We build small assembly and test machines and turn their tooling discs by hand or with bought drives of several makes. We want one pneumatic rotary indexing table as our standard, for three-station machines.

1. Quantity 600 a year. Works cost at most 900 euros each.
2. It turns the disc in steps of 120 degrees, normally anticlockwise. Our fitters must be able to reverse it without new parts.
3. One 5/2 valve and two G1/8 lines work everything. Supply is 4 to 7 bar.
4. Torque at least 15 Nm at 6 bar. A disc of 0.2 kg m² must complete a step, from locked to locked, within 1 s and stop without a knock.
5. At each station the disc is held against 150 Nm and repeats within 0.05 degrees.
6. Static loads on the locked disc, one at a time: 3,500 N down, 5,000 N sideways, 250 Nm tilting.
7. If a knock forces the unlocked disc against its drive, the drive gives way between 40 and 90 Nm and takes hold again only at a station.
8. Space: 200 mm wide and 225 mm deep without fittings, disc face at most 90 mm above the base. Mass at most 12 kg.
9. It bolts to four holes on a 155 mm square, with M6 from above or M8 from below. The disc has six M6 screws and two 5 mm pins on a 110 mm circle. Lines to the tooling need a fixed centre passage, 20 mm clear.
10. Our M8x1 proximity switches must show "locked" and both ends of travel. Connections and running adjustments are on one side.
11. Dust and splashes to IP54, 10 to 50 °C.

# The design

**Torque and a hole through the middle**

The centre must stay open for 20 mm of lines, so whatever turns the disc has to run round a fixed hollow post. I make the post 34.95 mm outside with a 22 mm bore, and let a hollow pinion turn on it. Module 1 with 48 teeth has a root diameter of 45.5 mm, which leaves 5.25 mm over the 35 mm bore. With 40 teeth only 1.25 mm would be left.

On a pitch radius of 24 mm, a third of a turn takes 50.3 mm of rack. A 32 mm piston at 6 bar gives 483 N and 11.6 Nm, too little. A 40 mm piston gives 754 N and 18.1 Nm, which leaves 3 Nm for friction.

One double-acting rack would give the same torque. But its stop screw and shock absorber would lie in the return stroke's pressure, so an adjusting thread would need a seal, and reversing the table would move the adjustment to the back. I use two equal single-acting racks, one on each side of the pinion, both pushed from the rear. The left one makes the step and the right one the return. Their front ends are free of pressure, so stops and adjusters sit in the front plate whichever way the table turns.

For the stop I allow 0.7 s of the second for turning, a mean of 3.0 rad/s. If the disc arrives at twice that, it carries ½ · 0.2 · 6.0² = 3.6 J. At 7 bar the rack adds 880 N over 12 mm, or 10.6 J. Together that is 14.2 J, so I buy a 15 J absorber with 12 mm stroke and house it in the hollow left rack. A screw in the front plate meets its rod and sets 7 to 12 mm of cushioning. The rack itself then lands on the front plate.

**Never loose between two stations**

The racks must return while the disc stands still. A ratchet would let the disc run ahead of the drive when braking. Instead the pinion slides 6 mm on the post. A toothed crown at its top drops into an internal ring gear under the disc plate, and two lock bolts move with it, joined by a yoke. The crown enters the ring gear after 2 mm of stroke and the bolt noses leave their holes after 4 mm, so the disc is always locked or coupled.

The bolts stand opposite each other. With three stations on one circle their holes would lie every 60 degrees, and the table could lock halfway. I put the front bolt on a radius of 55 mm and the rear one on 51 mm, each with its own three holes. The noses taper 8 degrees a side, so they seat without play.

If the bolts share 150 Nm, each takes 150 / 0.106 = 1,415 N, and the taper pushes it back with 199 N before friction. The 25 mm pistons, less the 12 mm stems, give 227 N at 6 bar but only 151 N at 4 bar. At 4 bar the lock relies on friction in the taper: a coefficient of 0.033 is enough, and greased steel gives about 0.1. A flatter taper would hold better but stick more, so I keep 8 degrees.

**One valve for four movements**

With only two lines, the table must sequence itself. A spool whose O-rings cross ports would wear them. I fix two rods to the yoke, and their ramps lift three ball checks. Air at A first drives the bolts down, and only in about the last 1.5 mm does a rod open the way to the left rack. Air at B lifts the bolts, and again only the last 1.5 mm lets the racks return. In between, the air in the left room is shut in and holds the racks.

**When something knocks the disc**

At 7 bar a rack gives only 21 Nm, so a plain obstacle just stalls the drive. The clutch is there for harder knocks on the disc. The ring gear is held in the disc plate by six sprung 90 degree cones. Each spring gives 135 N seated and 200 N when its cone has lifted 1.2 mm. Without friction that is 6 · 200 N · 0.034 m = 41 Nm; with friction I estimate 53 to 78 Nm. Three seats lie on a radius of 32 mm and three on 36 mm, so they fall in only at a station. With the rack on its stop, 78 Nm puts 3,250 N on the pinion teeth. Over 20.3 mm of rack face that is about 400 MPa at the root, so the pinion is case-hardened and the racks are hardened C45.

**A bearing round the drive**

Two ball bearings 30 mm apart on the post would each carry 250 / 0.03 = 8.3 kN under the tilting moment, and would stack their height on the drive. A large ring round everything is better. A complete bought slewing ring would take too much of the 900 euros, so I form the channel from the housing, the plate and a screwed clamping ring, and buy only four race wires and a cage with 60 balls of 5 mm on a 162 mm circle. The worst ball contact then carries about 145 N from tilting and 295 N from the sideways load. Screwing the ring down sets the preload.

**Making 600 a year**

The housing is milled from 6061 and anodised: 180 mm square, 60.5 mm high at the corners. A casting needs a tool and risks pores along the 3 mm air lanes, which run the length of the block. The lanes are drilled straight from the ends, and cross drillings in the front and rear plates join them, closed by pressed-in balls. Plate and clamping ring are turned from C45 and zinc-plated. Index plate, ring gear, pinion and bolts are 16MnCr5, hardened; the index plate's tapered holes and the bolts are ground afterwards. The pinion's neck and hub lie below the tooth roots, so one hobbing pass cuts the long teeth and the crown. The yoke is milled from 42CrMo4. Small round pieces come from bar. The dust seal round the plate is moulded in NBR; the other seals, guide rings, circlips, standard screws, plugs, absorber, flow valve and vent valve are bought.

**Putting it together**

Bolts, end caps and circlips go in from above, and the racks from the rear. Valve rods enter from below and the pinion from above; the yoke and its clips join them from below. The covers slide into their grooves and the post's flange shuts them in. Checks and rear plate follow, then the front plate with stop screws, clamps and both valves. The disc plate is fitted out upside down with springs, cones, ring gear and index plate, turned over, given the lower inner race wire, and set on once the outer wires are in the housing. Balls, the last wire, clamping ring, lock screw and seal finish it.

**Check against the brief**

- Cost: not costed; machining times and bought parts must be added up against the 900 euros. The built-in wire race, two equal racks, bar-turned pieces and the absence of a casting tool serve it.
- 120 degree step, anticlockwise: met, by 50.3 mm of the left rack. Reversing moves absorber, spacer and two plugs to the other side: no new parts; to be tried.
- One valve, two G1/8 lines: met in layout; the sequence at 4 and 7 bar is to be tested.
- 15 Nm: 18.1 Nm before friction; to be tested. Step within 1 s: 0.7 s for turning leaves 0.3 s for both lock strokes; to be tested. Stop without a knock: 14.2 J against the absorber's 15 J, but the table's own inertia and the absorber's hourly limit have yet to be reckoned in; to be tested.
- 150 Nm locked: covered by air alone at 6 bar if the bolts share it; at 4 bar friction must help. To be tested.
- 0.05 degrees: 0.02 mm of bolt play at 55 mm gives 0.02 degrees. The worst tolerances can miss the limit: 0.039 mm gives 0.04 degrees, and the bolt's tilt can take it past 0.05. The bolt's stem needs a close fit, which isn't in the model yet; to be tested.
- Static loads: ball loads as above, and 82 N a ball from 3,500 N down; the maker of the wires must state what they bear. To be tested.
- Overload 40 to 90 Nm: estimated 53 to 78 Nm; to be tested.
- Size: met, 180 of 200 mm wide, 209.5 of 225 mm deep with the vent screw out, disc face at 79 of 90 mm. Mass: met, about 10 of 12 kg.
- Base holes, disc holes and 22 mm passage (20 asked): met. Three M8x1 switch holes, with all connections and running adjustments on the front: met; the switching itself is to be tested.
- IP54: to be tested, bolted down with switches fitted. 10 to 50 °C: at 50 °C the housing outgrows the steel plate by about 0.06 mm across the balls, so the preload must be worked out for that; to be tested.

Three weak spots remain. If the supply is dumped while the table is unlocked, the left room stays charged, so the table must be locked first. If it is jammed, that room must be emptied before anyone reaches in. Loosening a plug is no safe way to let out up to 7 bar, so a bought hand-operated vent valve sits on this line in the front plate, at some extra cost. Its knurled screw stays open while hands are inside, and it stays on the step's line when the table is reversed. The table can't be released until a test shows that the valve empties the room. Without air, only seal friction holds the bolts up, and a load on the disc can push them down. This stays open: a spring under the yoke must hold them, and isn't in the model yet. After an overload the disc must be turned back by hand, against the drag of the cones.

design.py (build123d, millimetres) builds the pieces and their assembly, and ends with product, the parts list, where each made piece names the folder of its shop programs. Its other words: bodies: what moves as one, the first standing still; joins: how the copies of a body hold; joints: a tree, each at 0 in the pose drawn; after: joints that move first; holds_by: the pair that keeps a setting, or hand, or load; flexible: thin and springy; stops: copies that meet at the end of a range; couples: gears, screws, belts and cables; followers: pushed along until they touch; springs: their two ends; order: each copy with the way it comes from, and how far; show: about six seconds of the product at work; stands: false if it is held, hung or bolted down; mounted: what a wall, door or bench holds; comes_out: pulls right out; pushed: stays until it is moved on; in_place: wound, tied or threaded where it sits; carries: the load of its use; yearly: how many are made in a year; spec: the ratings, loads, sizes and flows of such a product; tolerances: datums, sizes and fits that matter, by piece. Part 1 of 2:

FILE: design.py
"""Pneumatic rotary indexing table: plate 140, three stations, anticlockwise."""
from math import acos, cos, pi, radians, sin, tan

from build123d import *


# Threads: major diameter and pitch. G18 is G1/8 to ISO 228.
M3, M4, M5, M6, M8 = (3, 0.5), (4, 0.7), (5, 0.8), (6, 1), (8, 1.25)
G18, SENSOR, POST_THREAD = (9.73, 0.907), (8, 1), (23, 1)
RING_THREAD, STOP_THREAD = (145, 1), (10, 1)
CLEAR = {M5: 5.5, M6: 6.6}
SUNK = {M5: 11.2, M6: 13.44}  # heads to ISO 10642
EDGE, MOUTH, PRESS = 0.5, 0.4, 0.02
BREAK, FINE_BREAK = 0.3, 0.2  # on cut edges that a hand meets; the fine one where lands are narrow

# Housing
SIDE, CORNER_H, COLLAR_H, COLLAR_D = 180, 60.5, 74, 175
COLLAR_FOOT_D = COLLAR_D + 2 * (COLLAR_H - CORNER_H)
MOUNT_SQUARE, MOUNT_HEAD_D, MOUNT_HEAD_DEPTH = 155, 11, 6.5
MOUNT_TAP, CENTRING_D, CENTRING_DEPTH = 12, 12, 2.6  # seats for 12 mm centring sleeves
RECESS_D, FLOOR, WELL_D = 164, 57.5, 52
CHANNEL_L, CHANNEL_W, CHANNEL_H, CHANNEL_R = 148, 30, 21.7, 8.5  # room for the yoke
GUIDE_Z, GUIDE_H, GUIDE_DEPTH, COVER_T, COVER_PLAY = 1.5, 1.2, 1.5, 1, 0.3

# Port plate; places are (x, height)
PORT_W, PORT_T, PORT_LOW, PORT_HIGH, PORT_DIP, PORT_GAP = 146, 14, 4.5, 56, 51, 0.15
DIP_INNER, DIP_OUTER, DIP_R, PORT_R = 23, 34.5, 20, 8
POCKET_Y = PORT_T - SIDE / 2
# C and D tap the two drive lines, for running back and forth; otherwise C holds the vent valve of the step's line
PORTS = {"A": (11.5, 42), "B": (30, 14), "C": (-11.5, 42), "D": (-19.5, 13.5)}
VALVE, PORT_TAP, PORT_DEPTH, SEAL_RING_T = (-64.5, 18.5), 8.5, 11.5, 1.5
STEM_BORE, STEM_GROOVE, VALVE_SEAL_AT = 6, (4.3, 1.3), 13  # O-ring 4 x 1, on the flow valve's nose and on the valve rods
PORT_SCREWS = [(s * x, z) for x, z in [(58.5, 49.2), (15.5, 27), (50, 10.6)] for s in (-1, 1)]
HEAD_D, HEAD_DEPTH, PORT_SCREW_TAP = 10.5, 6.2, 10
LOCK_SENSOR, RACK_SENSORS, SENSOR_CLEAR = (0, 13.5), [(-58, 35.5), (58, 35.5)], 8.5
CLAMP_W, CLAMP_PLAY, CLAMP_ARM, CLAMP_TOE, CLAMP_SUNK, CLAMP_HEAD_D, CLAMP_HEAD_DEPTH = 12, 0.2, 14, 5, 1, 8, 4
CLAMP_DEPTH, CLAMP_HOLE_D, CONE_D, CONE_H, CLAMP_DRAW = 5, 5, 11.5, 2.5, 0.5  # the clamp's cone, and how far it can slide down it
CLAMP_T = CLAMP_DEPTH - CLAMP_SUNK - CLAMP_DRAW
STOP_HEAD_D, STOP_SEAT_D = 13.4, 13.5
STOP_SEAT_DEPTH, STOP_BOSS_D, STOP_BOSS_H = 8, 18, 5  # the bosses reach into the hollow racks
STOP_L, STOP_HEAD_L, STOP_THREAD_L, STOP_TIP_D = 23, 6, 21, 8
STOP_KEY, STOP_KEY_DEPTH, STOP_PILOT_D, STOP_PILOT_DEPTH = 4, 5, 4.1, 6.5

# Stop plate
REAR_W, REAR_T, REAR_LOW, REAR_HIGH = 142, 10, 0.5, 60
REAR_SCREWS, REAR_SCREW_TAP = [(-62, 52), (62, 52), (-60, 8.5), (60, 8.5), (0, 20)], 12

# Rack drive
STATIONS, MODULE, TEETH, PRESSURE_ANGLE, BACKLASH = 3, 1, 48, 20, 0.1
STEP, PITCH_R, PITCH = 360 / STATIONS, MODULE * TEETH / 2, pi * MODULE
TRAVEL = radians(STEP) * PITCH_R
RACK_X, RACK_Z, BORE_D, RACK_D, RACK_L = 40, 33, 40, 39.6, 106
BORES = [(-RACK_X, RACK_Z), (RACK_X, RACK_Z)]
RACK_FLAT, RACK_GAPS, RACK_GROOVE = (8.5, 92), range(-20, 5), (32, 99, 3.5)  # groove: diameter, start, width
WEAR_GROOVE_D, WEAR_W, WEAR_AT = 36.9, 4, (2.5, 93)  # grooves for guide rings, ISO 10766
HOME_GAP = -POCKET_Y  # the driving rack lands on the port plate with a tooth gap on the pinion's axis
BORE_SEAT_D, BORE_SEAT_DEPTH, LEAD_IN = 49, 1.5, 0.8  # O-ring 45 x 2
SPACER_L = SIDE / 2 - POCKET_Y - RACK_L - TRAVEL
SPACER_D, SPACER_BORE, SPACER_FLANGE, SPACER_GALLERY = 39.8, 25, (44, 1.4), (36, 3)
ABSORBER_D, ABSORBER_AT, ABSORBER_L, ABSORBER_ROD, ABSORBER_STROKE = 22, 15, 45, (8, 16), 12
ABSORBER_GROOVE = (23, 1.1)  # DIN 472, 22 x 1

# Lock, with the heights of the locked table; each bolt has its own circle of holes, so they enter at the stations only
FRONT_LOCK_R, REAR_LOCK_R, LOCK_STROKE, GUIDE_D, BOLT_D, BOLT_HEAD_D = 55, 51, 6, 12, 11.97, 11.98
BOLTS = [(0, -FRONT_LOCK_R), (0, REAR_LOCK_R)]
CYLINDER_D, CYLINDER_FLOOR = 25, 27.5
PISTON_Z, PISTON_L, PISTON_D, PISTON_BOSS_D = 35.2, 8.8, 24.4, 19
PISTON_GROOVE_D, GROOVE_W, PISTON_LAND = 19, 2.7, 1.2
# The bolts stop on their tapers in the index plate, WEAR_TRAVEL short of the caps
TAPER_D, TAPER_ANGLE, TAPER_END_D, WEAR_TRAVEL = 11.9, 8, 11, 0.7
NOSE_TOP, NOSE_LEAD, NOSE_TIP_D = 62, 1.2, 9
TAIL_D, TAIL_L, TAIL_GROOVE = 8, 8, (6, 0.75)  # DIN 6799, 6
ROD_GROOVE_D, ROD_SEAL_Z = 16, 23.3
CAP_D, CAP_Z, CAP_T, CAP_GROOVE_D, CAP_CLIP_GROOVE = 30, 47, 7, 26.7, (31.4, 1.3)  # DIN 472, 30 x 1.2
CAP_LEAD_L, CAP_LEAD_ANGLE = 1.2, 20  # lead-ins for the cap's O-ring, ISO 3601-2, with their edges brushed round
CAP_LEAD_D = CAP_D + 2 * CAP_LEAD_L * tan(radians(CAP_LEAD_ANGLE))
CAP_PRESS = 0.01  # before the seat is anodised; the cap grips on two equal lands, and the bolt's head leaves room for its bore to close
YOKE_TOP, YOKE_T, YOKE_GAP, YOKE_D, YOKE_FILLET, YOKE_BEVEL, YOKE_PLAY, YOKE_FLOAT = 21, 5, 1, 50, 5, 1.5, 0.5, 0.2
FLAG_LOW, FLAG_HIGH, FLAG_L, FLAG_LEG = 10, 14.5, 7, 4  # the yoke's toe stands in front of the lock sensor only when locked

# Pinion and flange
HUB_D, HUB_L, HUB_GROOVE = 40, 10, (37.5, 1.85)  # DIN 471, 40 x 1.75
NECK_D, NECK_Z, CROWN_Z, CROWN_TOP, ENTRY = 44, 57, 64, 68.5, 1
GREASE_ROOM = (36, 15, 12)  # in the pinion's bore: diameter, start, width
POST_D, JOURNAL_D, POST_TOP_D, POST_TOP, JOURNAL_TOP, POST_TAP = 35, 34.95, 34.7, 75, 69, 15
POST_CIRCLE, POST_PIN_D, POST_HOLE_DEPTH = 29, 4, 6
FLANGE_D, FLANGE_T, FLANGE_CIRCLE, FLANGE_TAP, FLANGE_PIN = 80, 4.5, 64, 9, (4, 10)

# Plate, ring and bearing
TOP, PLATE_D, PLATE_T, TOOL_CIRCLE, TOOL_TAP, TOOL_PIN_D, TOOL_PIN_DEPTH = 79, 140, 15, 110, 10, 5, 8
RING_D, RING_TOP, RING_LIP, RING_GAP = 160, -0.2, 3.5, 0.4
SCALLOPS, SCALLOP_R, SCALLOP_D, LOCK_SCREW_ANGLE = 60, 67.5, 8.8, -30
WRENCH_R, WRENCH_D, WRENCH_DEPTH, WRENCH_ANGLE = 73.5, 3, 2.5, -3
RACE_R, RACE_Z, RACE_W, WIRE_D, RACEWAY_R, BALL_D, BALLS = 81, 68, 5.8, 1.5, 2.6, 5, 60
RIM_D, RIM_H, RELIEF_W, RELIEF_DEPTH, LOCK_SCREW_TAP = 132, 3, 2, 0.7, 7.5
CROWN_ROOM, POST_GROOVE = 5.5, (38, 5.5, 2.6)  # O-ring 35 x 2: diameter, depth under the top, width
SEAL_TOP, SEAL_T, SEAL_SHOULDER_D, SEAL_D = 78, 3, 162.5, 172.5
SEAL_BORE, SEAL_GROOVE_D, SEAL_GROOVE_W = 155, 157, 2.7  # the seal is stretched into its groove and squeezed there

# Index plate and overload clutch
INDEX_D, INDEX_T, INDEX_CIRCLE, INDEX_TAP, INDEX_PIN, INDEX_PIN_HOLE = 130, 6, 96, 7.5, (8, 16), 8.02
INDEX_Z = TOP - PLATE_T - INDEX_T
GEAR_D, GEAR_HUB_D, GEAR_HUB_H, GEAR_TEETH_H, GEAR_PLAY = 82, 76, 2, 4, 0.3
CROWN_PLAY = 0.5  # extra width of the ring gear's spaces: the crown finds them, and the bolts can centre the plate
POINT_R, POINT_D, POINT_ANGLE = 23.8, 2.9, 60  # a countersink in each space points the teeth, which catch the crown from 0.6 off
DETENT_CIRCLES, DETENT_D, DETENT_DEPTH = (64, 72), 10, 13  # one seat a station on each circle: the clutch clicks in at the stations only
SEAT_D, SEAT_ANGLE = 6, 90
SLEEVE_D, SLEEVE_L, SLEEVE_BORE, SLEEVE_FLOOR, SLEEVE_NOSE, SLEEVE_LIFT = 9.96, 8, 8, 1, 1.5, 0.3
SPRING_WIRE, SPRING_D, SPRING_COILS, SPRING_FREE = 1.5, 7.7, 4, 14.5
SPRING_L = DETENT_DEPTH - SLEEVE_LIFT - SLEEVE_FLOOR + GEAR_PLAY

# Air passages: A unlocks, B locks, X drives the step and Y the return
LANE_D, FEED_D, DRILLING_D, PLUG_BALL_D, PLUG_DEPTH = 3, 2.5, 2.95, 3, 1.8
SEAT, VALVE_SEAT_D = (6.2, 1.15), 14  # O-rings 3 x 1.5 and 11 x 1.5
LANES = {"A": (67, 42.7), "B": (67, 22.2), "X": (-67, 42.7), "Y": VALVE}  # from end to end of the housing
FRONT_FEEDS = {"A": (9, 44.5), "B": (7.5, 28.6), "Y": (-7.5, 28.6)}  # into the front bolt's cylinder, beyond the travel of its seals
REAR_FEEDS = {"A": (0, 44.8), "B": (0, 28.6)}  # into the rear bolt's cylinder
OPEN_TO_BORES, SHUT_TO_BORES = [(-40, 39.6), (32, 37.7)], [(40, 30.4), (-32, 45.1)]  # change over to reverse

# Sequence valves: two rods on the yoke lift three ball checks, each named after the line behind its ball. A and X lie in series,
# across the right rod's waist. A is lifted in the last 1.5 of unlocking, and the step starts; X and Y are lifted in the last 1.5
# of locking, and the racks return. In between, the step's air stays shut in and holds the racks
ROD_X, ROD_Y, ROD_D, WAIST_D, ROD_HEAD_L, ROD_RING_Z, ROD_BORE_TOP = 8.5, 69, 5.97, 3.8, 2.5, 30.3, 54
ROD_TAIL_D, ROD_TAIL_L, ROD_TAIL_GROOVE = 4, 7.5, (3.2, 0.65)  # DIN 6799, 3.2
RODS = [(ROD_X, ROD_Y), (-ROD_X, ROD_Y)]
CHECKS, WAIST_LINK = {"A": (ROD_X, 44.5), "X": (ROD_X, 34), "Y": (-ROD_X, 34)}, (-ROD_X, 42.4)
CHECK_D, CHECK_DEPTH, THROAT_D, CHECK_BALL_D, CAM_BALL_D, CHECK_SEAT_D = 5.6, 15.2, 3.6, 5, 3, 8.6  # O-ring 5.5 x 1.5
BALL_STOP_D, BALL_STOP_L, BALL_STOP_FLANGE, BALL_STOP_HOLE = 3.5, 10, (4.8, 1), (2, 7.5)  # cross hole: diameter, place
CHECK_WIRE, CHECK_SPRING_D, CHECK_COILS, CHECK_FREE = 0.3, 4.6, 10, 13.5  # opens at 0.2 bar
# From the mouth of the throat, the stop or the spring to the centre of the ball that lies on it
ON_THROAT, ON_STOP, ON_SPRING = ((CHECK_BALL_D ** 2 - d ** 2) ** 0.5 / 2 for d in (THROAT_D, FEED_D, CHECK_SPRING_D - 2 * CHECK_WIRE))
CHECK_SHUT_Y = SIDE / 2 - CHECK_DEPTH + ON_THROAT
CHECK_LIFT = SIDE / 2 - BALL_STOP_L - ON_STOP - CHECK_SHUT_Y
CAM_LIFT = ROD_Y + ROD_D / 2 + CAM_BALL_D + CHECK_BALL_D / 2 - CHECK_SHUT_Y
LIFTED = {"A": 0, "X": CAM_LIFT, "Y": CAM_LIFT}  # on the locked table
SPRING_SEAT_Y = SIDE / 2 - BALL_STOP_FLANGE[1]
CHECK_SPRING_L = {line: SPRING_SEAT_Y - CHECK_SHUT_Y - lift - ON_SPRING for line, lift in LIFTED.items()}

# Cross drillings of the end plates, by their depth under the face
PORT_LAYER, NEAR_LAYER, FAR_LAYER, PORT_LINK_TAP, REAR_LINK_TAP = 10, 3, 6.8, 3, 6
PORT_DRILLINGS = [  # each runs from the plate's edge through its first place to its second
    (LANES["A"], (PORTS["A"][0], LANES["A"][1])), (LANES["X"], (PORTS["C"][0], LANES["X"][1])),
    (LANES["B"], (FRONT_FEEDS["B"][0], 12.5)), ((FRONT_FEEDS["B"][0], 12.5), FRONT_FEEDS["B"]),
    (LANES["Y"], (FRONT_FEEDS["Y"][0], 15.5)), ((FRONT_FEEDS["Y"][0], 15.5), FRONT_FEEDS["Y"])]
NEAR_DRILLINGS = [(LANES["A"], REAR_FEEDS["A"]), (LANES["B"], REAR_FEEDS["B"]), (LANES["Y"], CHECKS["Y"])]
FAR_DRILLINGS = [(LANES["X"], SHUT_TO_BORES[0]), (OPEN_TO_BORES[1], SHUT_TO_BORES[1])]


def circle(diameter, count, start=0):
    """Places evenly spaced on a circle."""
    angles = [radians(start + 360 * i / count) for i in range(count)]
    return [(diameter / 2 * cos(a), diameter / 2 * sin(a)) for a in angles]


MOUNTS = [(x * MOUNT_SQUARE / 2, y * MOUNT_SQUARE / 2) for x, y in [(-1, -1), (1, -1), (1, 1), (-1, 1)]]
FLANGE_SCREWS, FLANGE_PINS = circle(FLANGE_CIRCLE, 4, 45), circle(FLANGE_CIRCLE, 1)
POST_SCREWS, POST_PINS = circle(POST_CIRCLE, 6, 30), circle(POST_CIRCLE, 2)
TOOL_SCREWS, TOOL_PINS = circle(TOOL_CIRCLE, 6), circle(TOOL_CIRCLE, 2, 90)
INDEX_SCREWS, INDEX_PINS = circle(INDEX_CIRCLE, 3, 15), circle(INDEX_CIRCLE, 2, 165)
INDEX_HOLES = circle(2 * FRONT_LOCK_R, STATIONS, -90) + circle(2 * REAR_LOCK_R, STATIONS, 90)
DETENT_PLACES = circle(DETENT_CIRCLES[0], STATIONS) + circle(DETENT_CIRCLES[1], STATIONS, STEP / 2)
DETENTS, POINT_PLACES = len(DETENT_PLACES), circle(2 * POINT_R, TEETH)
SCALLOP_PLACES, WRENCH_HOLES = circle(2 * SCALLOP_R, SCALLOPS, LOCK_SCREW_ANGLE), circle(2 * WRENCH_R, 2, WRENCH_ANGLE)
CLAMP_SCREWS = [(s * (RACK_X - CLAMP_ARM), RACK_Z) for s in (-1, 1)]
PORT_LINKS = [LANES["A"], LANES["B"], LANES["X"], FRONT_FEEDS["A"], FRONT_FEEDS["B"]]
NEAR_LINKS = [LANES["A"], LANES["B"], LANES["Y"], *REAR_FEEDS.values(), CHECKS["A"], CHECKS["Y"]]
FAR_LINKS = [LANES["X"], WAIST_LINK]
# To run back and forth by C and D, M3 grub screws shut feed Y and check X, and the balls of check Y are taken out
PORT_TAPPED_LINKS, REAR_TAPPED_LINKS = [FRONT_FEEDS["Y"]], [CHECKS["X"], *OPEN_TO_BORES, *SHUT_TO_BORES]
FRONT_SEATS, REAR_SEATS = PORT_LINKS + PORT_TAPPED_LINKS, [*LANES.values(), *REAR_FEEDS.values(), WAIST_LINK]
UP, DOWN = (Align.CENTER, Align.CENTER, Align.MIN), (Align.CENTER, Align.CENTER, Align.MAX)


# Places on a face, each with its z pointing out of that face
def above(places, z=0):
    return [Pos(x, y, z) for x, y in places]


def below(places, z=0):
    return [Pos(x, y, z) * Rot(X=180) for x, y in places]


def front(places, y):
    return [Pos(x, y, z) * Rot(X=90) for x, z in places]


def rear(places, y=SIDE / 2):
    return [Pos(x, y, z) * Rot(X=-90) for x, z in places]


def drillings(lines, width, low, layer):
    """Mouth and depth of each cross drilling of an end plate."""
    found = []
    for first, last in lines:
        first, last = Vector(*first, -layer), Vector(*last, -layer)
        out = (first - last).normalized()
        to_edge = (width / 2 - abs(first.X)) / abs(out.X) if abs(out.X) > 0.5 else first.Y - low
        mouth = first + out * to_edge
        found.append((Plane(mouth, z_dir=out), (mouth - last).length + DRILLING_D / 2))
    return found


PORT_BORES = drillings(PORT_DRILLINGS, PORT_W - 2 * PORT_GAP, PORT_LOW + PORT_GAP, PORT_LAYER)
REAR_BORES = drillings(NEAR_DRILLINGS, REAR_W, REAR_LOW, NEAR_LAYER) + drillings(FAR_DRILLINGS, REAR_W, REAR_LOW, FAR_LAYER)


def feed_depth(x, y):
    """From an end face at y until a feed hole at x has broken fully into its bolt's cylinder."""
    return abs(y) - (REAR_LOCK_R if y > 0 else FRONT_LOCK_R) - ((CYLINDER_D / 2) ** 2 - (abs(x) + FEED_D / 2) ** 2) ** 0.5 + EDGE


def taper_d(height):
    """Diameter of the lock's taper at a height above the index plate's underside."""
    return TAPER_D - 2 * height * tan(radians(TAPER_ANGLE))


def taper_height(diameter):
    return (TAPER_D - diameter) / 2 / tan(radians(TAPER_ANGLE))


def core(thread):
    return round((thread[0] - thread[1]) * 20) / 20


# Features, cut at the current locations
def bore(diameter, depth):
    Cylinder(diameter / 2, depth, align=DOWN, mode=Mode.SUBTRACT)


def sink(diameter, hole, angle=90):
    Cone(hole / 2, diameter / 2, (diameter - hole) / 2 / tan(radians(angle / 2)), align=DOWN, mode=Mode.SUBTRACT)


def tapped(thread, depth):
    bore(thread[0], depth)
    bore(core(thread), depth + 2 * thread[1])


def reamed(diameter, depth):
    bore(diameter, depth)
    bore(round(diameter - 0.2, 1), depth + 0.6)


def socket(across_flats, depth, z=0):
    with BuildSketch(Plane.XY.offset(z)) as hexagon:
        RegularPolygon(across_flats / 2, 6, major_radius=False, rotation=30)
    extrude(hexagon.sketch, -depth, mode=Mode.SUBTRACT)


def section(profile):
    """Half section of a round piece from (diameter, z) corners."""
    with BuildSketch(Plane.XZ) as half:
        with BuildLine():
            Polyline([(d / 2, z) for d, z in profile], close=True)
        make_face()
    return half.sketch


def band(inner, outer, z, width):
    return [(inner, z), (outer, z), (outer, z + width), (inner, z + width)]


def turned(profile, *grooves):
    with BuildPart() as piece:
        revolve(section(profile), Axis.Z)
        for groove in grooves:
            revolve(section(groove), Axis.Z, mode=Mode.SUBTRACT)
    return piece.part


def gear_outline(root_r, tip_r, thickness):
    """Involute teeth of the given thickness on the pitch circle."""
    def flank(r, side, middle):
        alpha, at_r = radians(PRESSURE_ANGLE), acos(PITCH_R * cos(radians(PRESSURE_ANGLE)) / r)
        angle = middle + side * (thickness / 2 / PITCH_R + tan(alpha) - alpha - tan(at_r) + at_r)
        return r * cos(angle), r * sin(angle)

    radii = (root_r, PITCH_R, tip_r)
    with BuildSketch() as outline:
        with BuildLine():
            for i in range(TEETH):
                middle = 2 * pi * i / TEETH
                ThreePointArc([flank(r, -1, middle) for r in radii])
                Line(flank(tip_r, -1, middle), flank(tip_r, 1, middle))
                ThreePointArc([flank(r, 1, middle) for r in radii])
                Line(flank(root_r, 1, middle), flank(root_r, -1, middle + 2 * pi / TEETH))
        make_face()
    return outline.sketch


def port_outline(gap=0):
    half = [(PORT_W / 2, PORT_LOW, PORT_R), (PORT_W / 2, PORT_HIGH, PORT_R), (DIP_OUTER, PORT_HIGH, DIP_R), (DIP_INNER, PORT_DIP, DIP_R)]
    corners = half + [(-x, z, r) for x, z, r in reversed(half)]
    with BuildSketch() as outline:
        Polygon([(x, z) for x, z, _ in corners], align=None)
        for x, z, r in corners:
            fillet(outline.vertices().sort_by_distance((x, z, 0))[0], r)
        if gap:
            offset(amount=-gap)
    return outline.sketch


def channel_outline(grow=0):
    with BuildSketch() as outline:
        RectangleRounded(CHANNEL_W + 2 * grow, CHANNEL_L + 2 * grow, CHANNEL_R + grow)
    return outline.sketch


COLLAR_PROFILE = [(COLLAR_D, COLLAR_H), (COLLAR_FOOT_D, CORNER_H), (1.5 * SIDE, CORNER_H), (1.5 * SIDE, COLLAR_H)]
RECESS_PROFILE = [(RECESS_D + 2 * EDGE, COLLAR_H), (RECESS_D, COLLAR_H - EDGE), (RECESS_D, FLOOR), (0, FLOOR), (0, COLLAR_H)]
CAP_LEADS = above(BOLTS, FLOOR) + above(BOLTS, CAP_Z + CAP_T)  # the O-ring is squeezed at the mouth, and again under the circlip groove


def make_housing():
    with BuildPart() as housing:
        Box(SIDE, SIDE, COLLAR_H, align=UP)
        chamfer(housing.edges().filter_by(Axis.Z), EDGE)
        for profile in COLLAR_PROFILE, RECESS_PROFILE, band(0, 2 * RACE_R + RACE_W, RACE_Z - RACE_W / 2, RACE_W):
            revolve(section(profile), Axis.Z, mode=Mode.SUBTRACT)
        Hole(WELL_D / 2)
        with Locations(above(MOUNTS, CORNER_H)):
            bore(MOUNT_HEAD_D, MOUNT_HEAD_DEPTH)
            bore(core(M8), CORNER_H)
        with Locations(below(MOUNTS)):
            bore(M8[0], MOUNT_TAP)
            bore(CENTRING_D, CENTRING_DEPTH)

        # Underside: flange seat, yoke channel and cover guides
        Cylinder(FLANGE_D / 2, FLANGE_T, align=UP, mode=Mode.SUBTRACT)
        extrude(channel_outline(), CHANNEL_H, mode=Mode.SUBTRACT)
        extrude(Pos(Z=GUIDE_Z) * channel_outline(GUIDE_DEPTH), GUIDE_H, mode=Mode.SUBTRACT)
        with Locations(below(FLANGE_SCREWS, FLANGE_T)):
            tapped(M5, FLANGE_TAP)
        with Locations(below(FLANGE_PINS)):
            reamed(FLANGE_PIN[0] - PRESS, FLANGE_PIN[1])

        # Cylinders of the lock bolts
        with Locations(above(BOLTS, FLOOR)):
            bore(GUIDE_D, FLOOR)
            bore(CYLINDER_D, FLOOR - CYLINDER_FLOOR)
            bore(CAP_D, FLOOR - CAP_Z)
        with Locations(CAP_LEADS):
            sink(CAP_LEAD_D, CAP_D, 2 * CAP_LEAD_ANGLE)
        with Locations(above(BOLTS, CAP_Z)):
            sink(CYLINDER_D + 2 * LEAD_IN, CYLINDER_D)
        with Locations(below(BOLTS, CAP_Z + CAP_T)):
            bore(*CAP_CLIP_GROOVE)
        with Locations(below(BOLTS, ROD_SEAL_Z)):
            bore(ROD_GROOVE_D, GROOVE_W)

        # Sequence valves
        with Locations(below(RODS, CHANNEL_H)):
            reamed(STEM_BORE, ROD_BORE_TOP - CHANNEL_H)
            sink(STEM_BORE + 2 * EDGE, STEM_BORE)
        with Locations(rear(CHECKS.values())):
            bore(CHECK_SEAT_D, SEAT[1])
            bore(CHECK_D, CHECK_DEPTH)
            bore(THROAT_D, SIDE / 2 - ROD_Y)
        with Locations(rear([WAIST_LINK])):
            bore(FEED_D, SIDE / 2 - ROD_Y)

        # Rear face: rack bores and air lanes
        with Locations(rear(BORES)):
            bore(BORE_D, SIDE)
            bore(BORE_SEAT_D, BORE_SEAT_DEPTH)
        with Locations(rear(BORES, SIDE / 2 - BORE_SEAT_DEPTH)):
            sink(BORE_D + 2 * LEAD_IN, BORE_D)
        with Locations(rear(LANES.values())):
            bore(LANE_D, SIDE)
        with Locations(rear(REAR_SCREWS)):
            tapped(M6, REAR_SCREW_TAP)

        # Front face: pocket of the port plate
        extrude(Plane.XZ.offset(SIDE / 2) * port_outline(), PORT_T, dir=(0, 1, 0), mode=Mode.SUBTRACT)
        with Locations(front(PORT_SCREWS, POCKET_Y)):
            tapped(M6, PORT_SCREW_TAP)
        with Locations(front([LOCK_SENSOR], POCKET_Y)):
            bore(SENSOR_CLEAR, CHANNEL_W / 2)
        with Locations(front(FRONT_SEATS, POCKET_Y) + rear(REAR_SEATS)):
            bore(*SEAT)
        with Locations(front([VALVE], POCKET_Y)):
            bore(VALVE_SEAT_D, SEAT[1])
        for place in front(FRONT_FEEDS.values(), POCKET_Y) + rear(REAR_FEEDS.values()):
            with Locations(place):
                bore(FEED_D, feed_depth(place.position.X, place.position.Y))
    return housing.part


def cross_drill(bores):
    for mouth, depth in bores:
        with Locations(mouth.offset(1)):
            bore(DRILLING_D, depth + 1)
        with Locations(mouth.offset(-depth)):
            sink(DRILLING_D, 0, 118)


def make_port_plate():
    """Outer face at z = 0."""
    with BuildPart() as plate:
        extrude(port_outline(PORT_GAP), PORT_T, dir=(0, 0, -1))
        with Locations(above(BORES, -PORT_T)):
            Cylinder(STOP_BOSS_D / 2, STOP_BOSS_H, align=DOWN)
        with Locations(PORT_SCREWS):
            CounterBoreHole(CLEAR[M6] / 2, HEAD_D / 2, HEAD_DEPTH)
        with Locations(*PORTS.values(), VALVE):  # G1/8 ports, ISO 228
            bore(G18[0], PORT_TAP)
            bore(core(G18), PORT_DEPTH)
            sink(G18[0] + 2 * MOUTH, G18[0])
        with Locations(above([VALVE], -PORT_DEPTH)):
            CounterSinkHole(STEM_BORE / 2, STEM_BORE / 2 + MOUTH, counter_sink_angle=90)
        with Locations(LOCK_SENSOR, *RACK_SENSORS):  # for M8 x 1 proximity switches
            CounterSinkHole(SENSOR[0] / 2, SENSOR[0] / 2 + MOUTH, counter_sink_angle=90)
        with BuildSketch():
            for side in -1, 1:
                with Locations((side * (RACK_X - CLAMP_ARM / 2), RACK_Z)):
                    SlotCenterToCenter(CLAMP_ARM, CLAMP_W)
        extrude(amount=-CLAMP_DEPTH, mode=Mode.SUBTRACT)
        with Locations(BORES):
            CounterBoreHole(STOP_THREAD[0] / 2, STOP_SEAT_D / 2, STOP_SEAT_DEPTH)
        with Locations(above(CLAMP_SCREWS, -CLAMP_DEPTH)):
            CounterSinkHole(M4[0] / 2, CONE_D / 2, counter_sink_angle=90)
        with Locations(below(PORT_LINKS, -PORT_T)):
            bore(FEED_D, PORT_T - PORT_LAYER)
        with Locations(below(PORT_TAPPED_LINKS, -PORT_T)):
            tapped(M3, PORT_LINK_TAP)
        cross_drill(PORT_BORES)
    return plate.part


def make_stop_plate():
    """Sealing face at z = 0."""
    with BuildPart() as plate:
        with Locations((0, (REAR_LOW + REAR_HIGH) / 2)):
            Box(REAR_W, REAR_HIGH - REAR_LOW, REAR_T, align=DOWN)
        chamfer(plate.edges().filter_by(Axis.Z), EDGE)
        with Locations(below(REAR_SCREWS, -REAR_T)):
            CounterSinkHole(CLEAR[M6] / 2, SUNK[M6] / 2, counter_sink_angle=90)
        with Locations(NEAR_LINKS):
            bore(FEED_D, NEAR_LAYER)
        with Locations(FAR_LINKS):
            bore(FEED_D, FAR_LAYER)
        with Locations(REAR_TAPPED_LINKS):
            tapped(M3, REAR_LINK_TAP)
        cross_drill(REAR_BORES)
    return plate.part


# Plate and ring have the plate's top face at z = 0
RACE_MID, RACE_SEAT_D = RACE_Z - TOP, 2 * RACE_R - RACE_W
PLATE_STEP = -RING_LIP - EDGE
PLATE_OUTSIDE = [(PLATE_D - EDGE, 0), (PLATE_D, -EDGE / 2), (PLATE_D, PLATE_STEP), (RING_THREAD[0] - 1.4, PLATE_STEP),
                 (RING_THREAD[0], PLATE_STEP - 0.7), (RING_THREAD[0], RACE_MID), (RACE_SEAT_D, RACE_MID),
                 (RACE_SEAT_D, RACE_MID - RACE_W / 2), (RING_D, RACE_MID - RACE_W / 2), (RING_D, -PLATE_T - RIM_H)]
PLATE_UNDERSIDE = [(RIM_D, -PLATE_T - RIM_H), (RIM_D, -PLATE_T), (WELL_D, -PLATE_T), (WELL_D, CROWN_ROOM - PLATE_T),
                   (POST_D + 2 * EDGE, CROWN_ROOM - PLATE_T), (POST_D, CROWN_ROOM - PLATE_T + EDGE)]
PLATE_BORE = [(POST_D, -EDGE / 2), (POST_D + EDGE, 0)]
PLATE_RELIEF = band(RING_THREAD[0] - 2 * RELIEF_DEPTH, RING_THREAD[0], RACE_MID, RELIEF_W)
PLATE_GROOVE = band(POST_D, POST_GROOVE[0], -POST_GROOVE[1] - POST_GROOVE[2], POST_GROOVE[2])
INDEX_PIN_DEPTH = INDEX_PIN[1] - INDEX_T


def make_plate():
    with BuildPart() as plate:
        add(turned(PLATE_OUTSIDE + PLATE_UNDERSIDE + PLATE_BORE, PLATE_RELIEF, PLATE_GROOVE))
        with Locations(TOOL_SCREWS):
            tapped(M6, TOOL_TAP)
            sink(M6[0] + 2 * MOUTH, M6[0])
        with Locations(TOOL_PINS):  # H7, for the tooling disc's dowels
            reamed(TOOL_PIN_D, TOOL_PIN_DEPTH)
            sink(TOOL_PIN_D + 2 * EDGE, TOOL_PIN_D)
        with Locations(SCALLOP_PLACES[0]):
            tapped(M3, LOCK_SCREW_TAP)
            sink(SCALLOP_D, M3[0])
        with Locations(below(INDEX_SCREWS, -PLATE_T)):
            tapped(M5, INDEX_TAP)
        with Locations(below(INDEX_PINS, -PLATE_T)):
            reamed(INDEX_PIN[0] - PRESS, INDEX_PIN_DEPTH)
        with Locations(below(DETENT_PLACES, -PLATE_T)):
            bore(DETENT_D, DETENT_DEPTH)
    return plate.part


RING_FOOT = RACE_MID + RING_GAP
RING_OUTSIDE = [(RACE_SEAT_D, RING_FOOT), (RACE_SEAT_D, RACE_MID + RACE_W / 2), (RING_D, RACE_MID + RACE_W / 2),
                (RING_D, RING_TOP - EDGE / 2), (RING_D - EDGE, RING_TOP)]
RING_INSIDE = [(RING_THREAD[0], RING_FOOT), (RING_THREAD[0], -RING_LIP), (PLATE_D + 0.2, -RING_LIP), (PLATE_D + 0.2, RING_TOP)]
RING_RELIEF = band(RING_THREAD[0], RING_THREAD[0] + EDGE, -RING_LIP - RELIEF_W, RELIEF_W)
RING_GROOVE = band(SEAL_GROOVE_D, RING_D, SEAL_TOP - TOP - (SEAL_T + SEAL_GROOVE_W) / 2, SEAL_GROOVE_W)


def make_clamping_ring():
    with BuildPart() as ring:
        add(turned(RING_OUTSIDE + RING_INSIDE[::-1], RING_RELIEF, RING_GROOVE))
        with Locations(SCALLOP_PLACES):
            sink(SCALLOP_D, M3[0])
        with Locations(above(WRENCH_HOLES, RING_TOP)):
            bore(WRENCH_D, WRENCH_DEPTH)
    return ring.part


SEAL_LIP = COLLAR_H - SEAL_TOP - 0.4  # the lip presses on the collar
SEAL_UNDERSIDE = [(SEAL_BORE, 0), (SEAL_BORE, -SEAL_T), (SEAL_D - 5, -SEAL_T), (SEAL_D - 2, SEAL_LIP), (SEAL_D, SEAL_LIP)]


def make_plate_seal():
    return turned(SEAL_UNDERSIDE + [(SEAL_D, SEAL_LIP + 1.2), (SEAL_SHOULDER_D, 0)])


INDEX_INSIDE = [(GEAR_D, INDEX_T), (GEAR_D, GEAR_HUB_H), (GEAR_HUB_D, GEAR_HUB_H), (GEAR_HUB_D, 0)]


def make_index_plate():
    with BuildPart() as plate:
        add(turned(INDEX_INSIDE + [(INDEX_D, 0), (INDEX_D, INDEX_T)]))
        with Locations(below(INDEX_HOLES)):
            CounterSinkHole(TAPER_END_D / 2, TAPER_D / 2 + MOUTH, counter_sink_angle=90)
            sink(TAPER_D, TAPER_END_D, 2 * TAPER_ANGLE)
        with Locations(below(INDEX_SCREWS)):
            CounterSinkHole(CLEAR[M5] / 2, SUNK[M5] / 2, counter_sink_angle=90)
        with Locations(INDEX_PINS):
            Hole(INDEX_PIN_HOLE / 2)
    return plate.part


GEAR_H, GEAR_FIT_D, GEAR_BORE = INDEX_T - GEAR_PLAY, GEAR_D - 0.1, 2 * (PITCH_R - MODULE) + 0.2
GEAR_OUTSIDE = [(GEAR_HUB_D - 1, 0), (GEAR_HUB_D - 1, GEAR_HUB_H), (GEAR_FIT_D, GEAR_HUB_H), (GEAR_FIT_D, GEAR_H)]
GEAR_INSIDE = [(WELL_D, GEAR_H), (WELL_D, GEAR_TEETH_H), (GEAR_BORE + 2 * ENTRY, GEAR_TEETH_H), (GEAR_BORE, GEAR_TEETH_H - ENTRY),
               (GEAR_BORE, EDGE), (GEAR_BORE + 2 * EDGE, 0)]


def gear_spaces():
    return gear_outline(PITCH_R - 1.25 * MODULE, PITCH_R + 1.25 * MODULE, PITCH / 2 + CROWN_PLAY)


def make_ring_gear():
    with BuildPart() as gear:
        add(turned(GEAR_OUTSIDE + GEAR_INSIDE))
        extrude(gear_spaces(), GEAR_H, dir=(0, 0, 1), mode=Mode.SUBTRACT)
        with Locations(above(POINT_PLACES, GEAR_TEETH_H)):
            sink(POINT_D, 0, POINT_ANGLE)
        with Locations(above(DETENT_PLACES, GEAR_H)):
            sink(SEAT_D, 0, SEAT_ANGLE)
    return gear.part


SEAT_SLOPE = 2 * tan(radians(SEAT_ANGLE / 2))
SLEEVE_OUTSIDE = [(SEAT_D - SEAT_SLOPE * (SLEEVE_NOSE - SLEEVE_LIFT), -SLEEVE_NOSE), (SEAT_D + SEAT_SLOPE * SLEEVE_LIFT, 0),
                  (SLEEVE_D - 2 * MOUTH, 0), (SLEEVE_D, MOUTH), (SLEEVE_D, SLEEVE_L)]


def make_detent_sleeve():
    return turned([(0, -SLEEVE_NOSE), *SLEEVE_OUTSIDE, (SLEEVE_BORE, SLEEVE_L), (SLEEVE_BORE, SLEEVE_FLOOR), (0, SLEEVE_FLOOR)])


def make_detent_spring():
    return turned(band(SPRING_D - 2 * SPRING_WIRE, SPRING_D, 0, SPRING_L))


def make_check_spring():
    return turned(band(CHECK_SPRING_D - 2 * CHECK_WIRE, CHECK_SPRING_D, 0, CHECK_SPRING_L["X"]))


def make_step_spring():
    """The same spring, fitted on the shut ball of check A."""
    return turned(band(CHECK_SPRING_D - 2 * CHECK_WIRE, CHECK_SPRING_D, 0, CHECK_SPRING_L["A"]))


BALL_STOP_OUTSIDE = [(BALL_STOP_D, BALL_STOP_L), (BALL_STOP_D, BALL_STOP_FLANGE[1]), BALL_STOP_FLANGE, (BALL_STOP_FLANGE[0], 0)]


def make_ball_stop():
    """Seats and guides a check's spring, and ends the ball's lift; the air passes through its cross hole."""
    with BuildPart() as stop:
        add(turned(BALL_STOP_OUTSIDE + [(FEED_D, 0), (FEED_D, BALL_STOP_L)]))
        with Locations(Plane.YZ * Pos(0, BALL_STOP_HOLE[1])):
            Hole(BALL_STOP_HOLE[0] / 2)
    return stop.part


# Pinion, bolt and valve rod have the shoulder that lies on the yoke at z = 0
TIP_D, PINION_L, CLIP_Z = 2 * (PITCH_R + MODULE), CROWN_TOP - YOKE_TOP, -YOKE_T - YOKE_FLOAT
PINION_OUTSIDE = [(HUB_D - 0.6, -HUB_L), (HUB_D, 0.3 - HUB_L), (HUB_D, 0), (TIP_D - 2, 0), (TIP_D, EDGE), (TIP_D, NECK_Z - YOKE_TOP),
                  (NECK_D, NECK_Z - YOKE_TOP), (NECK_D, CROWN_Z - YOKE_TOP), (TIP_D - 2 * ENTRY, CROWN_Z - YOKE_TOP),
                  (TIP_D, CROWN_Z - YOKE_TOP + ENTRY), (TIP_D, PINION_L - EDGE), (TIP_D - 2 * EDGE, PINION_L)]
PINION_BORE = [(POST_D + 2 * LEAD_IN, -HUB_L), (POST_D, LEAD_IN - HUB_L), (POST_D, PINION_L)]
PINION_GROOVE, PINION_GREASE = band(HUB_GROOVE[0], HUB_D, CLIP_Z - HUB_GROOVE[1], HUB_GROOVE[1]), band(POST_D, *GREASE_ROOM)


def make_pinion():
    """The long teeth run in both racks; the crown above the neck dips into the ring gear."""
    with BuildPart() as pinion:
        add(turned(PINION_OUTSIDE + PINION_BORE[::-1], PINION_GROOVE, PINION_GREASE))
        teeth = gear_outline(PITCH_R - 1.25 * MODULE, TIP_D / 2 + 0.1, PITCH / 2 - BACKLASH)
        extrude(teeth, PINION_L, both=True, mode=Mode.INTERSECT)
    return pinion.part


FLANGE_OUTSIDE = [(POST_TOP_D - 1.2, POST_TOP), (POST_TOP_D, POST_TOP - 1), (POST_TOP_D, JOURNAL_TOP), (JOURNAL_D, JOURNAL_TOP - EDGE),
                  (JOURNAL_D, FLANGE_T), (FLANGE_D - 0.04 - 2 * EDGE, FLANGE_T), (FLANGE_D - 0.04, FLANGE_T - EDGE),
                  (FLANGE_D - 0.04, BREAK), (FLANGE_D - 0.04 - 2 * BREAK, 0)]


def make_flange():
    """The fixed hollow centre."""
    with BuildPart() as flange:
        add(turned(FLANGE_OUTSIDE + [(core(POST_THREAD), 0), (core(POST_THREAD), POST_TOP)]))
        with Locations((0, 0, POST_TOP)):
            bore(POST_THREAD[0], POST_TAP)
            sink(POST_THREAD[0] + 2 * BREAK, POST_THREAD[0])
        with Locations(below([(0, 0)])):
            sink(core(POST_THREAD) + 2 * BREAK, core(POST_THREAD))
        with Locations(above(POST_SCREWS, POST_TOP)):
            tapped(M3, POST_HOLE_DEPTH)
        with Locations(above(POST_PINS, POST_TOP)):
            reamed(POST_PIN_D, POST_HOLE_DEPTH)
        with Locations(below(FLANGE_SCREWS)):
            CounterSinkHole(CLEAR[M5] / 2, SUNK[M5] / 2, FLANGE_T, 90)
        with Locations(below(FLANGE_PINS)):
            bore(FLANGE_PIN[0] + 0.1, FLANGE_T)
    return flange.part


RACK_PITCH_X, RACK_HOLLOW = RACK_X - PITCH_R, ABSORBER_AT + ABSORBER_L
RACK_OUTSIDE = [(RACK_D - 2 * LEAD_IN, 0), (RACK_D, LEAD_IN), (RACK_D, RACK_L - LEAD_IN), (RACK_D - 2 * LEAD_IN, RACK_L)]
RACK_SEAL_GROOVE = band(RACK_GROOVE[0], RACK_D, *RACK_GROOVE[1:])
RACK_WEAR_GROOVES = [band(WEAR_GROOVE_D, RACK_D, z, WEAR_W) for z in WEAR_AT]
RACK_CLIP_GROOVE = band(ABSORBER_D, ABSORBER_GROOVE[0], ABSORBER_AT - ABSORBER_GROOVE[1], ABSORBER_GROOVE[1])


def make_rack():
    """Hollow end at z = 0, teeth toward +x."""
    slope, tip, root = tan(radians(PRESSURE_ANGLE)), RACK_PITCH_X + MODULE, RACK_PITCH_X - 1.25 * MODULE
    with BuildPart() as rack:
        add(turned(RACK_OUTSIDE + [(0, RACK_L), (0, RACK_HOLLOW), (ABSORBER_D, RACK_HOLLOW), (ABSORBER_D, 0)],
                   RACK_SEAL_GROOVE, RACK_CLIP_GROOVE, *RACK_WEAR_GROOVES))
        with BuildSketch(Plane.XZ):
            with Locations((tip, RACK_FLAT[0])):
                Rectangle(RACK_D, RACK_FLAT[1] - RACK_FLAT[0], align=Align.MIN)
            with Locations([(0, HOME_GAP + i * PITCH) for i in RACK_GAPS]):
                mouth, floor = (PITCH / 4 + (x - RACK_PITCH_X) * slope for x in (tip, root))
                Polygon((root, -floor), (tip, -mouth), (tip, mouth), (root, floor), align=None)
        extrude(amount=RACK_D, both=True, mode=Mode.SUBTRACT)
    return rack.part


SPACER_OUTSIDE = [(SPACER_D - 2 * EDGE, -SPACER_L), (SPACER_D, EDGE - SPACER_L), (SPACER_D, -SPACER_FLANGE[1]),
                  (SPACER_FLANGE[0], -SPACER_FLANGE[1]), (SPACER_FLANGE[0], 0)]
SPACER_INSIDE = [(SPACER_GALLERY[0], 0), (SPACER_GALLERY[0], -SPACER_GALLERY[1]), (SPACER_BORE, -SPACER_GALLERY[1]), (SPACER_BORE, -SPACER_L)]


def make_spacer():
    """Fills the room behind the step's rack, and backs it at home."""
    return turned(SPACER_OUTSIDE + SPACER_INSIDE)


BOSS_LOW, BOSS_HIGH, NOSE = (z - YOKE_TOP for z in (CYLINDER_FLOOR + LOCK_STROKE, CAP_Z - WEAR_TRAVEL, NOSE_TOP))
PISTON_LOW, PISTON_HIGH = PISTON_Z - YOKE_TOP, PISTON_Z + PISTON_L - YOKE_TOP
BOLT_TAIL = [(TAIL_D - 0.6, -TAIL_L), (TAIL_D, 0.3 - TAIL_L), (TAIL_D, 0), (BOLT_D - 2 * EDGE, 0), (BOLT_D, EDGE), (BOLT_D, BOSS_LOW),
             (PISTON_BOSS_D, BOSS_LOW), (PISTON_BOSS_D, PISTON_LOW), (PISTON_D, PISTON_LOW)]
BOLT_TAPER = [(taper_d(NOSE_TOP - NOSE_LEAD - INDEX_Z), NOSE - NOSE_LEAD), (BOLT_HEAD_D, INDEX_Z - YOKE_TOP + taper_height(BOLT_HEAD_D))]
BOLT_NOSE = [(NOSE_TIP_D, NOSE), *BOLT_TAPER, (BOLT_HEAD_D, BOSS_HIGH), (PISTON_BOSS_D, BOSS_HIGH), (PISTON_BOSS_D, PISTON_HIGH), (PISTON_D, PISTON_HIGH)]
PISTON_SEALS_AT = (PISTON_LOW + PISTON_LAND, PISTON_HIGH - PISTON_LAND - GROOVE_W)
PISTON_GROOVES = [band(PISTON_GROOVE_D, PISTON_D, z, GROOVE_W) for z in PISTON_SEALS_AT]
BOLT_CLIP_GROOVE = band(TAIL_GROOVE[0], TAIL_D, CLIP_Z - TAIL_GROOVE[1], TAIL_GROOVE[1])


def make_lock_bolt():
    return turned([(0, -TAIL_L), *BOLT_TAIL, *BOLT_NOSE[::-1], (0, NOSE)], *PISTON_GROOVES, BOLT_CLIP_GROOVE)


RAMP, LAND_TOP, HEAD_LOW = (ROD_D - WAIST_D) / 2, CHECKS["X"][1] - YOKE_TOP, CHECKS["A"][1] + LOCK_STROKE - YOKE_TOP
ROD_L = HEAD_LOW + ROD_HEAD_L
ROD_TAIL = [(ROD_TAIL_D - 0.6, -ROD_TAIL_L), (ROD_TAIL_D, 0.3 - ROD_TAIL_L), (ROD_TAIL_D, 0), (ROD_D, 0)]
ROD_WAIST = [(ROD_D, LAND_TOP), (WAIST_D, LAND_TOP + RAMP), (WAIST_D, HEAD_LOW - RAMP), (ROD_D, HEAD_LOW)]
ROD_HEAD = [(ROD_D, ROD_L - EDGE), (ROD_D - 2 * EDGE, ROD_L)]
ROD_GROOVES = [band(ROD_TAIL_GROOVE[0], ROD_TAIL_D, CLIP_Z - ROD_TAIL_GROOVE[1], ROD_TAIL_GROOVE[1]),
               band(STEM_GROOVE[0], ROD_D, ROD_RING_Z - YOKE_TOP - STEM_GROOVE[1] / 2, STEM_GROOVE[1])]


def make_valve_rod():
    """The ramps at the ends of its waist lift the checks; its O-ring passes no port."""
    return turned([(0, -ROD_TAIL_L), *ROD_TAIL, *ROD_WAIST, *ROD_HEAD, (0, ROD_L)], *ROD_GROOVES)


CAP_SEALS_AT, CAP_FIT_D = (CAP_T - GROOVE_W) / 2, CAP_D + CAP_PRESS
CAP_END_D, CAP_LAND = CAP_FIT_D + CAP_D - CAP_LEAD_D, (CAP_LEAD_L + CAP_SEALS_AT) / 2
CAP_OUTSIDE = [(CAP_END_D, 0), (CAP_FIT_D, CAP_LEAD_L), (CAP_FIT_D, CAP_T - CAP_LEAD_L), (CAP_END_D, CAP_T)]
CAP_GROOVES = [band(CAP_GROOVE_D, CAP_FIT_D, CAP_SEALS_AT, GROOVE_W), band(GUIDE_D, ROD_GROOVE_D, CAP_SEALS_AT, GROOVE_W)]


def make_end_cap():
    return turned(CAP_OUTSIDE + [(GUIDE_D, CAP_T), (GUIDE_D, 0)], *CAP_GROOVES)


YOKE_H, FLAG_DROP, YOKE_TIP_Y = YOKE_TOP - FLAG_LOW, YOKE_TOP - FLAG_HIGH, YOKE_GAP + FLAG_L - CHANNEL_L / 2


def yoke_outline():
    with BuildSketch() as outline:
        add(channel_outline(-YOKE_GAP))
        Circle(YOKE_D / 2)
        fillet(outline.vertices().filter_by_position(Axis.Y, -YOKE_D / 2, YOKE_D / 2), YOKE_FILLET)
    return outline.sketch

def make_yoke():
    """Top face at z = 0. Carries the pinion and the valve rods with the bolts; its toe is the lock sensor's target."""
    with BuildPart() as yoke:
        extrude(yoke_outline(), YOKE_H, dir=(0, 0, -1))
        with BuildSketch(Plane.YZ):
            with Locations((YOKE_TIP_Y, -FLAG_DROP)):
                Rectangle(FLAG_L, FLAG_DROP, align=(Align.MAX, Align.MIN))
            with Locations((YOKE_TIP_Y + FLAG_LEG, -YOKE_T)):
                Rectangle(CHANNEL_L, YOKE_H, align=(Align.MIN, Align.MAX))
        extrude(amount=YOKE_D, both=True, mode=Mode.SUBTRACT)
        with BuildSketch(Plane.XZ):  # bevels that clear the racks
            with Locations((-YOKE_D / 2, 0), (YOKE_D / 2, 0)):
                RegularPolygon(YOKE_BEVEL, 4)
        extrude(amount=YOKE_D, both=True, mode=Mode.SUBTRACT)
        for places, size in ([(0, 0)], HUB_D), (BOLTS, TAIL_D), (RODS, ROD_TAIL_D):
            with Locations(places):
                Hole((size + YOKE_PLAY) / 2)
    return yoke.part


def make_cover():
    with BuildPart() as cover:
        with BuildSketch():
            add(channel_outline(GUIDE_DEPTH - COVER_PLAY))
            Circle(FLANGE_D / 2 + COVER_PLAY, mode=Mode.SUBTRACT)
            split(bisect_by=Plane.XZ, keep=Keep.BOTTOM)
        extrude(amount=COVER_T)
    return cover.part


STOP_OUTSIDE = [(STOP_TIP_D - 2 * EDGE, -STOP_L), (STOP_TIP_D, EDGE - STOP_L), (STOP_TIP_D, -STOP_THREAD_L),
                (STOP_THREAD[0] - 1.4, -STOP_THREAD_L), (STOP_THREAD[0], 0.7 - STOP_THREAD_L), (STOP_THREAD[0], -STOP_HEAD_L),
                (STOP_HEAD_D, -STOP_HEAD_L), (STOP_HEAD_D, -0.2), (STOP_HEAD_D - 0.4, 0)]
STOP_RELIEF = band(STOP_THREAD[0] - 2 * RELIEF_DEPTH, STOP_THREAD[0], -STOP_HEAD_L - RELIEF_W, RELIEF_W)


def make_stop_screw():
    with BuildPart() as screw:
        add(turned([(0, -STOP_L), *STOP_OUTSIDE, (0, 0)], STOP_RELIEF))
        bore(STOP_PILOT_D, STOP_PILOT_DEPTH)
        socket(STOP_KEY, STOP_KEY_DEPTH)
    return screw.part


def clamp_outline():
    with BuildSketch() as outline:
        with Locations((CLAMP_ARM / 2, 0)):
            SlotCenterToCenter(CLAMP_ARM, CLAMP_W - 2 * CLAMP_PLAY)
        split(bisect_by=Plane.YZ.offset(CLAMP_TOE))
    return outline.sketch


def make_clamp():
    """Origin on the stop screw's axis. Its cone lies off centre: drawn down, it wedges the toe against the stop screw's head."""
    with BuildPart() as clamp:
        Box(3 * CLAMP_ARM, CLAMP_W, CLAMP_T, align=DOWN)
        with Locations((CLAMP_ARM + CLAMP_DRAW, 0, -CLAMP_T)):
            Cone(CONE_D / 2 - CONE_H, CONE_D / 2, CONE_H, align=DOWN)
        extrude(clamp_outline(), CLAMP_T + CONE_H, dir=(0, 0, -1), mode=Mode.INTERSECT)
        Hole(STOP_HEAD_D / 2)
        with Locations((CLAMP_ARM, 0)):
            CounterBoreHole(CLAMP_HOLE_D / 2, CLAMP_HEAD_D / 2, CLAMP_HEAD_DEPTH)
    return clamp.part


# Bought parts
def shank(d, length):
    return [(0, -length), (0.8 * d, -length), (d, 0.1 * d - length)]


def make_cap_screw(d, length, head, key):
    with BuildPart() as screw:
        add(turned(shank(d, length) + [(d, 0), (head, 0), (head, 0.9 * d), (0.9 * head, d), (0, d)]))
        socket(key, 0.55 * d, d)
    return screw.part


def make_sunk_screw(thread, length, key):
    d, head = thread[0], SUNK[thread]
    with BuildPart() as screw:
        add(turned(shank(d, length) + [(d, (d - head) / 2), (head, 0), (0, 0)]))
        socket(key, 0.45 * d)
    return screw.part


def make_direction_plug():
    with BuildPart() as screw:
        add(turned(shank(M3[0], 4) + [(M3[0], 0), (6, 0), (6, 2.5), (0, 2.5)]))
        socket(2, 1.5, 2.5)
    return screw.part


LOCK_HEAD_D = 6.7


def make_lock_screw():
    with BuildPart() as screw:
        add(turned(shank(M3[0], 5.5) + [(M3[0], (M3[0] - LOCK_HEAD_D) / 2), (LOCK_HEAD_D, 0), (LOCK_HEAD_D, EDGE), (0, EDGE)]))
        with Locations((0, 0, EDGE)):
            Box(0.8, LOCK_HEAD_D, 1, align=DOWN, mode=Mode.SUBTRACT)
    return screw.part


def make_dowel(d, length):
    return turned([(0, 0), (0.8 * d, 0), (d, 0.1 * d), (d, length - 0.1 * d), (0.8 * d, length), (0, length)])


def make_o_ring(inner, cord):
    with BuildPart() as ring:
        Torus((inner + cord) / 2, cord / 2)
    return ring.part


def make_lip_seal(inner, outer, height):
    """U-cup, open toward +z."""
    wall = (outer - inner) / 2
    return turned([(inner + 0.1, 0), (outer - 0.3, 0), (outer + 0.2 * wall, height), (outer - 0.4 * wall, height),
                   (inner + wall, 0.4 * height), (inner + 0.4 * wall, height), (inner - 0.2 * wall, height)])


def make_circlip(inner, outer, thickness, gap):
    with BuildPart() as clip:
        add(turned(band(inner, outer, 0, thickness)))
        Box(outer, gap, thickness, align=(Align.MIN, Align.CENTER, Align.MIN), mode=Mode.SUBTRACT)
    return clip.part
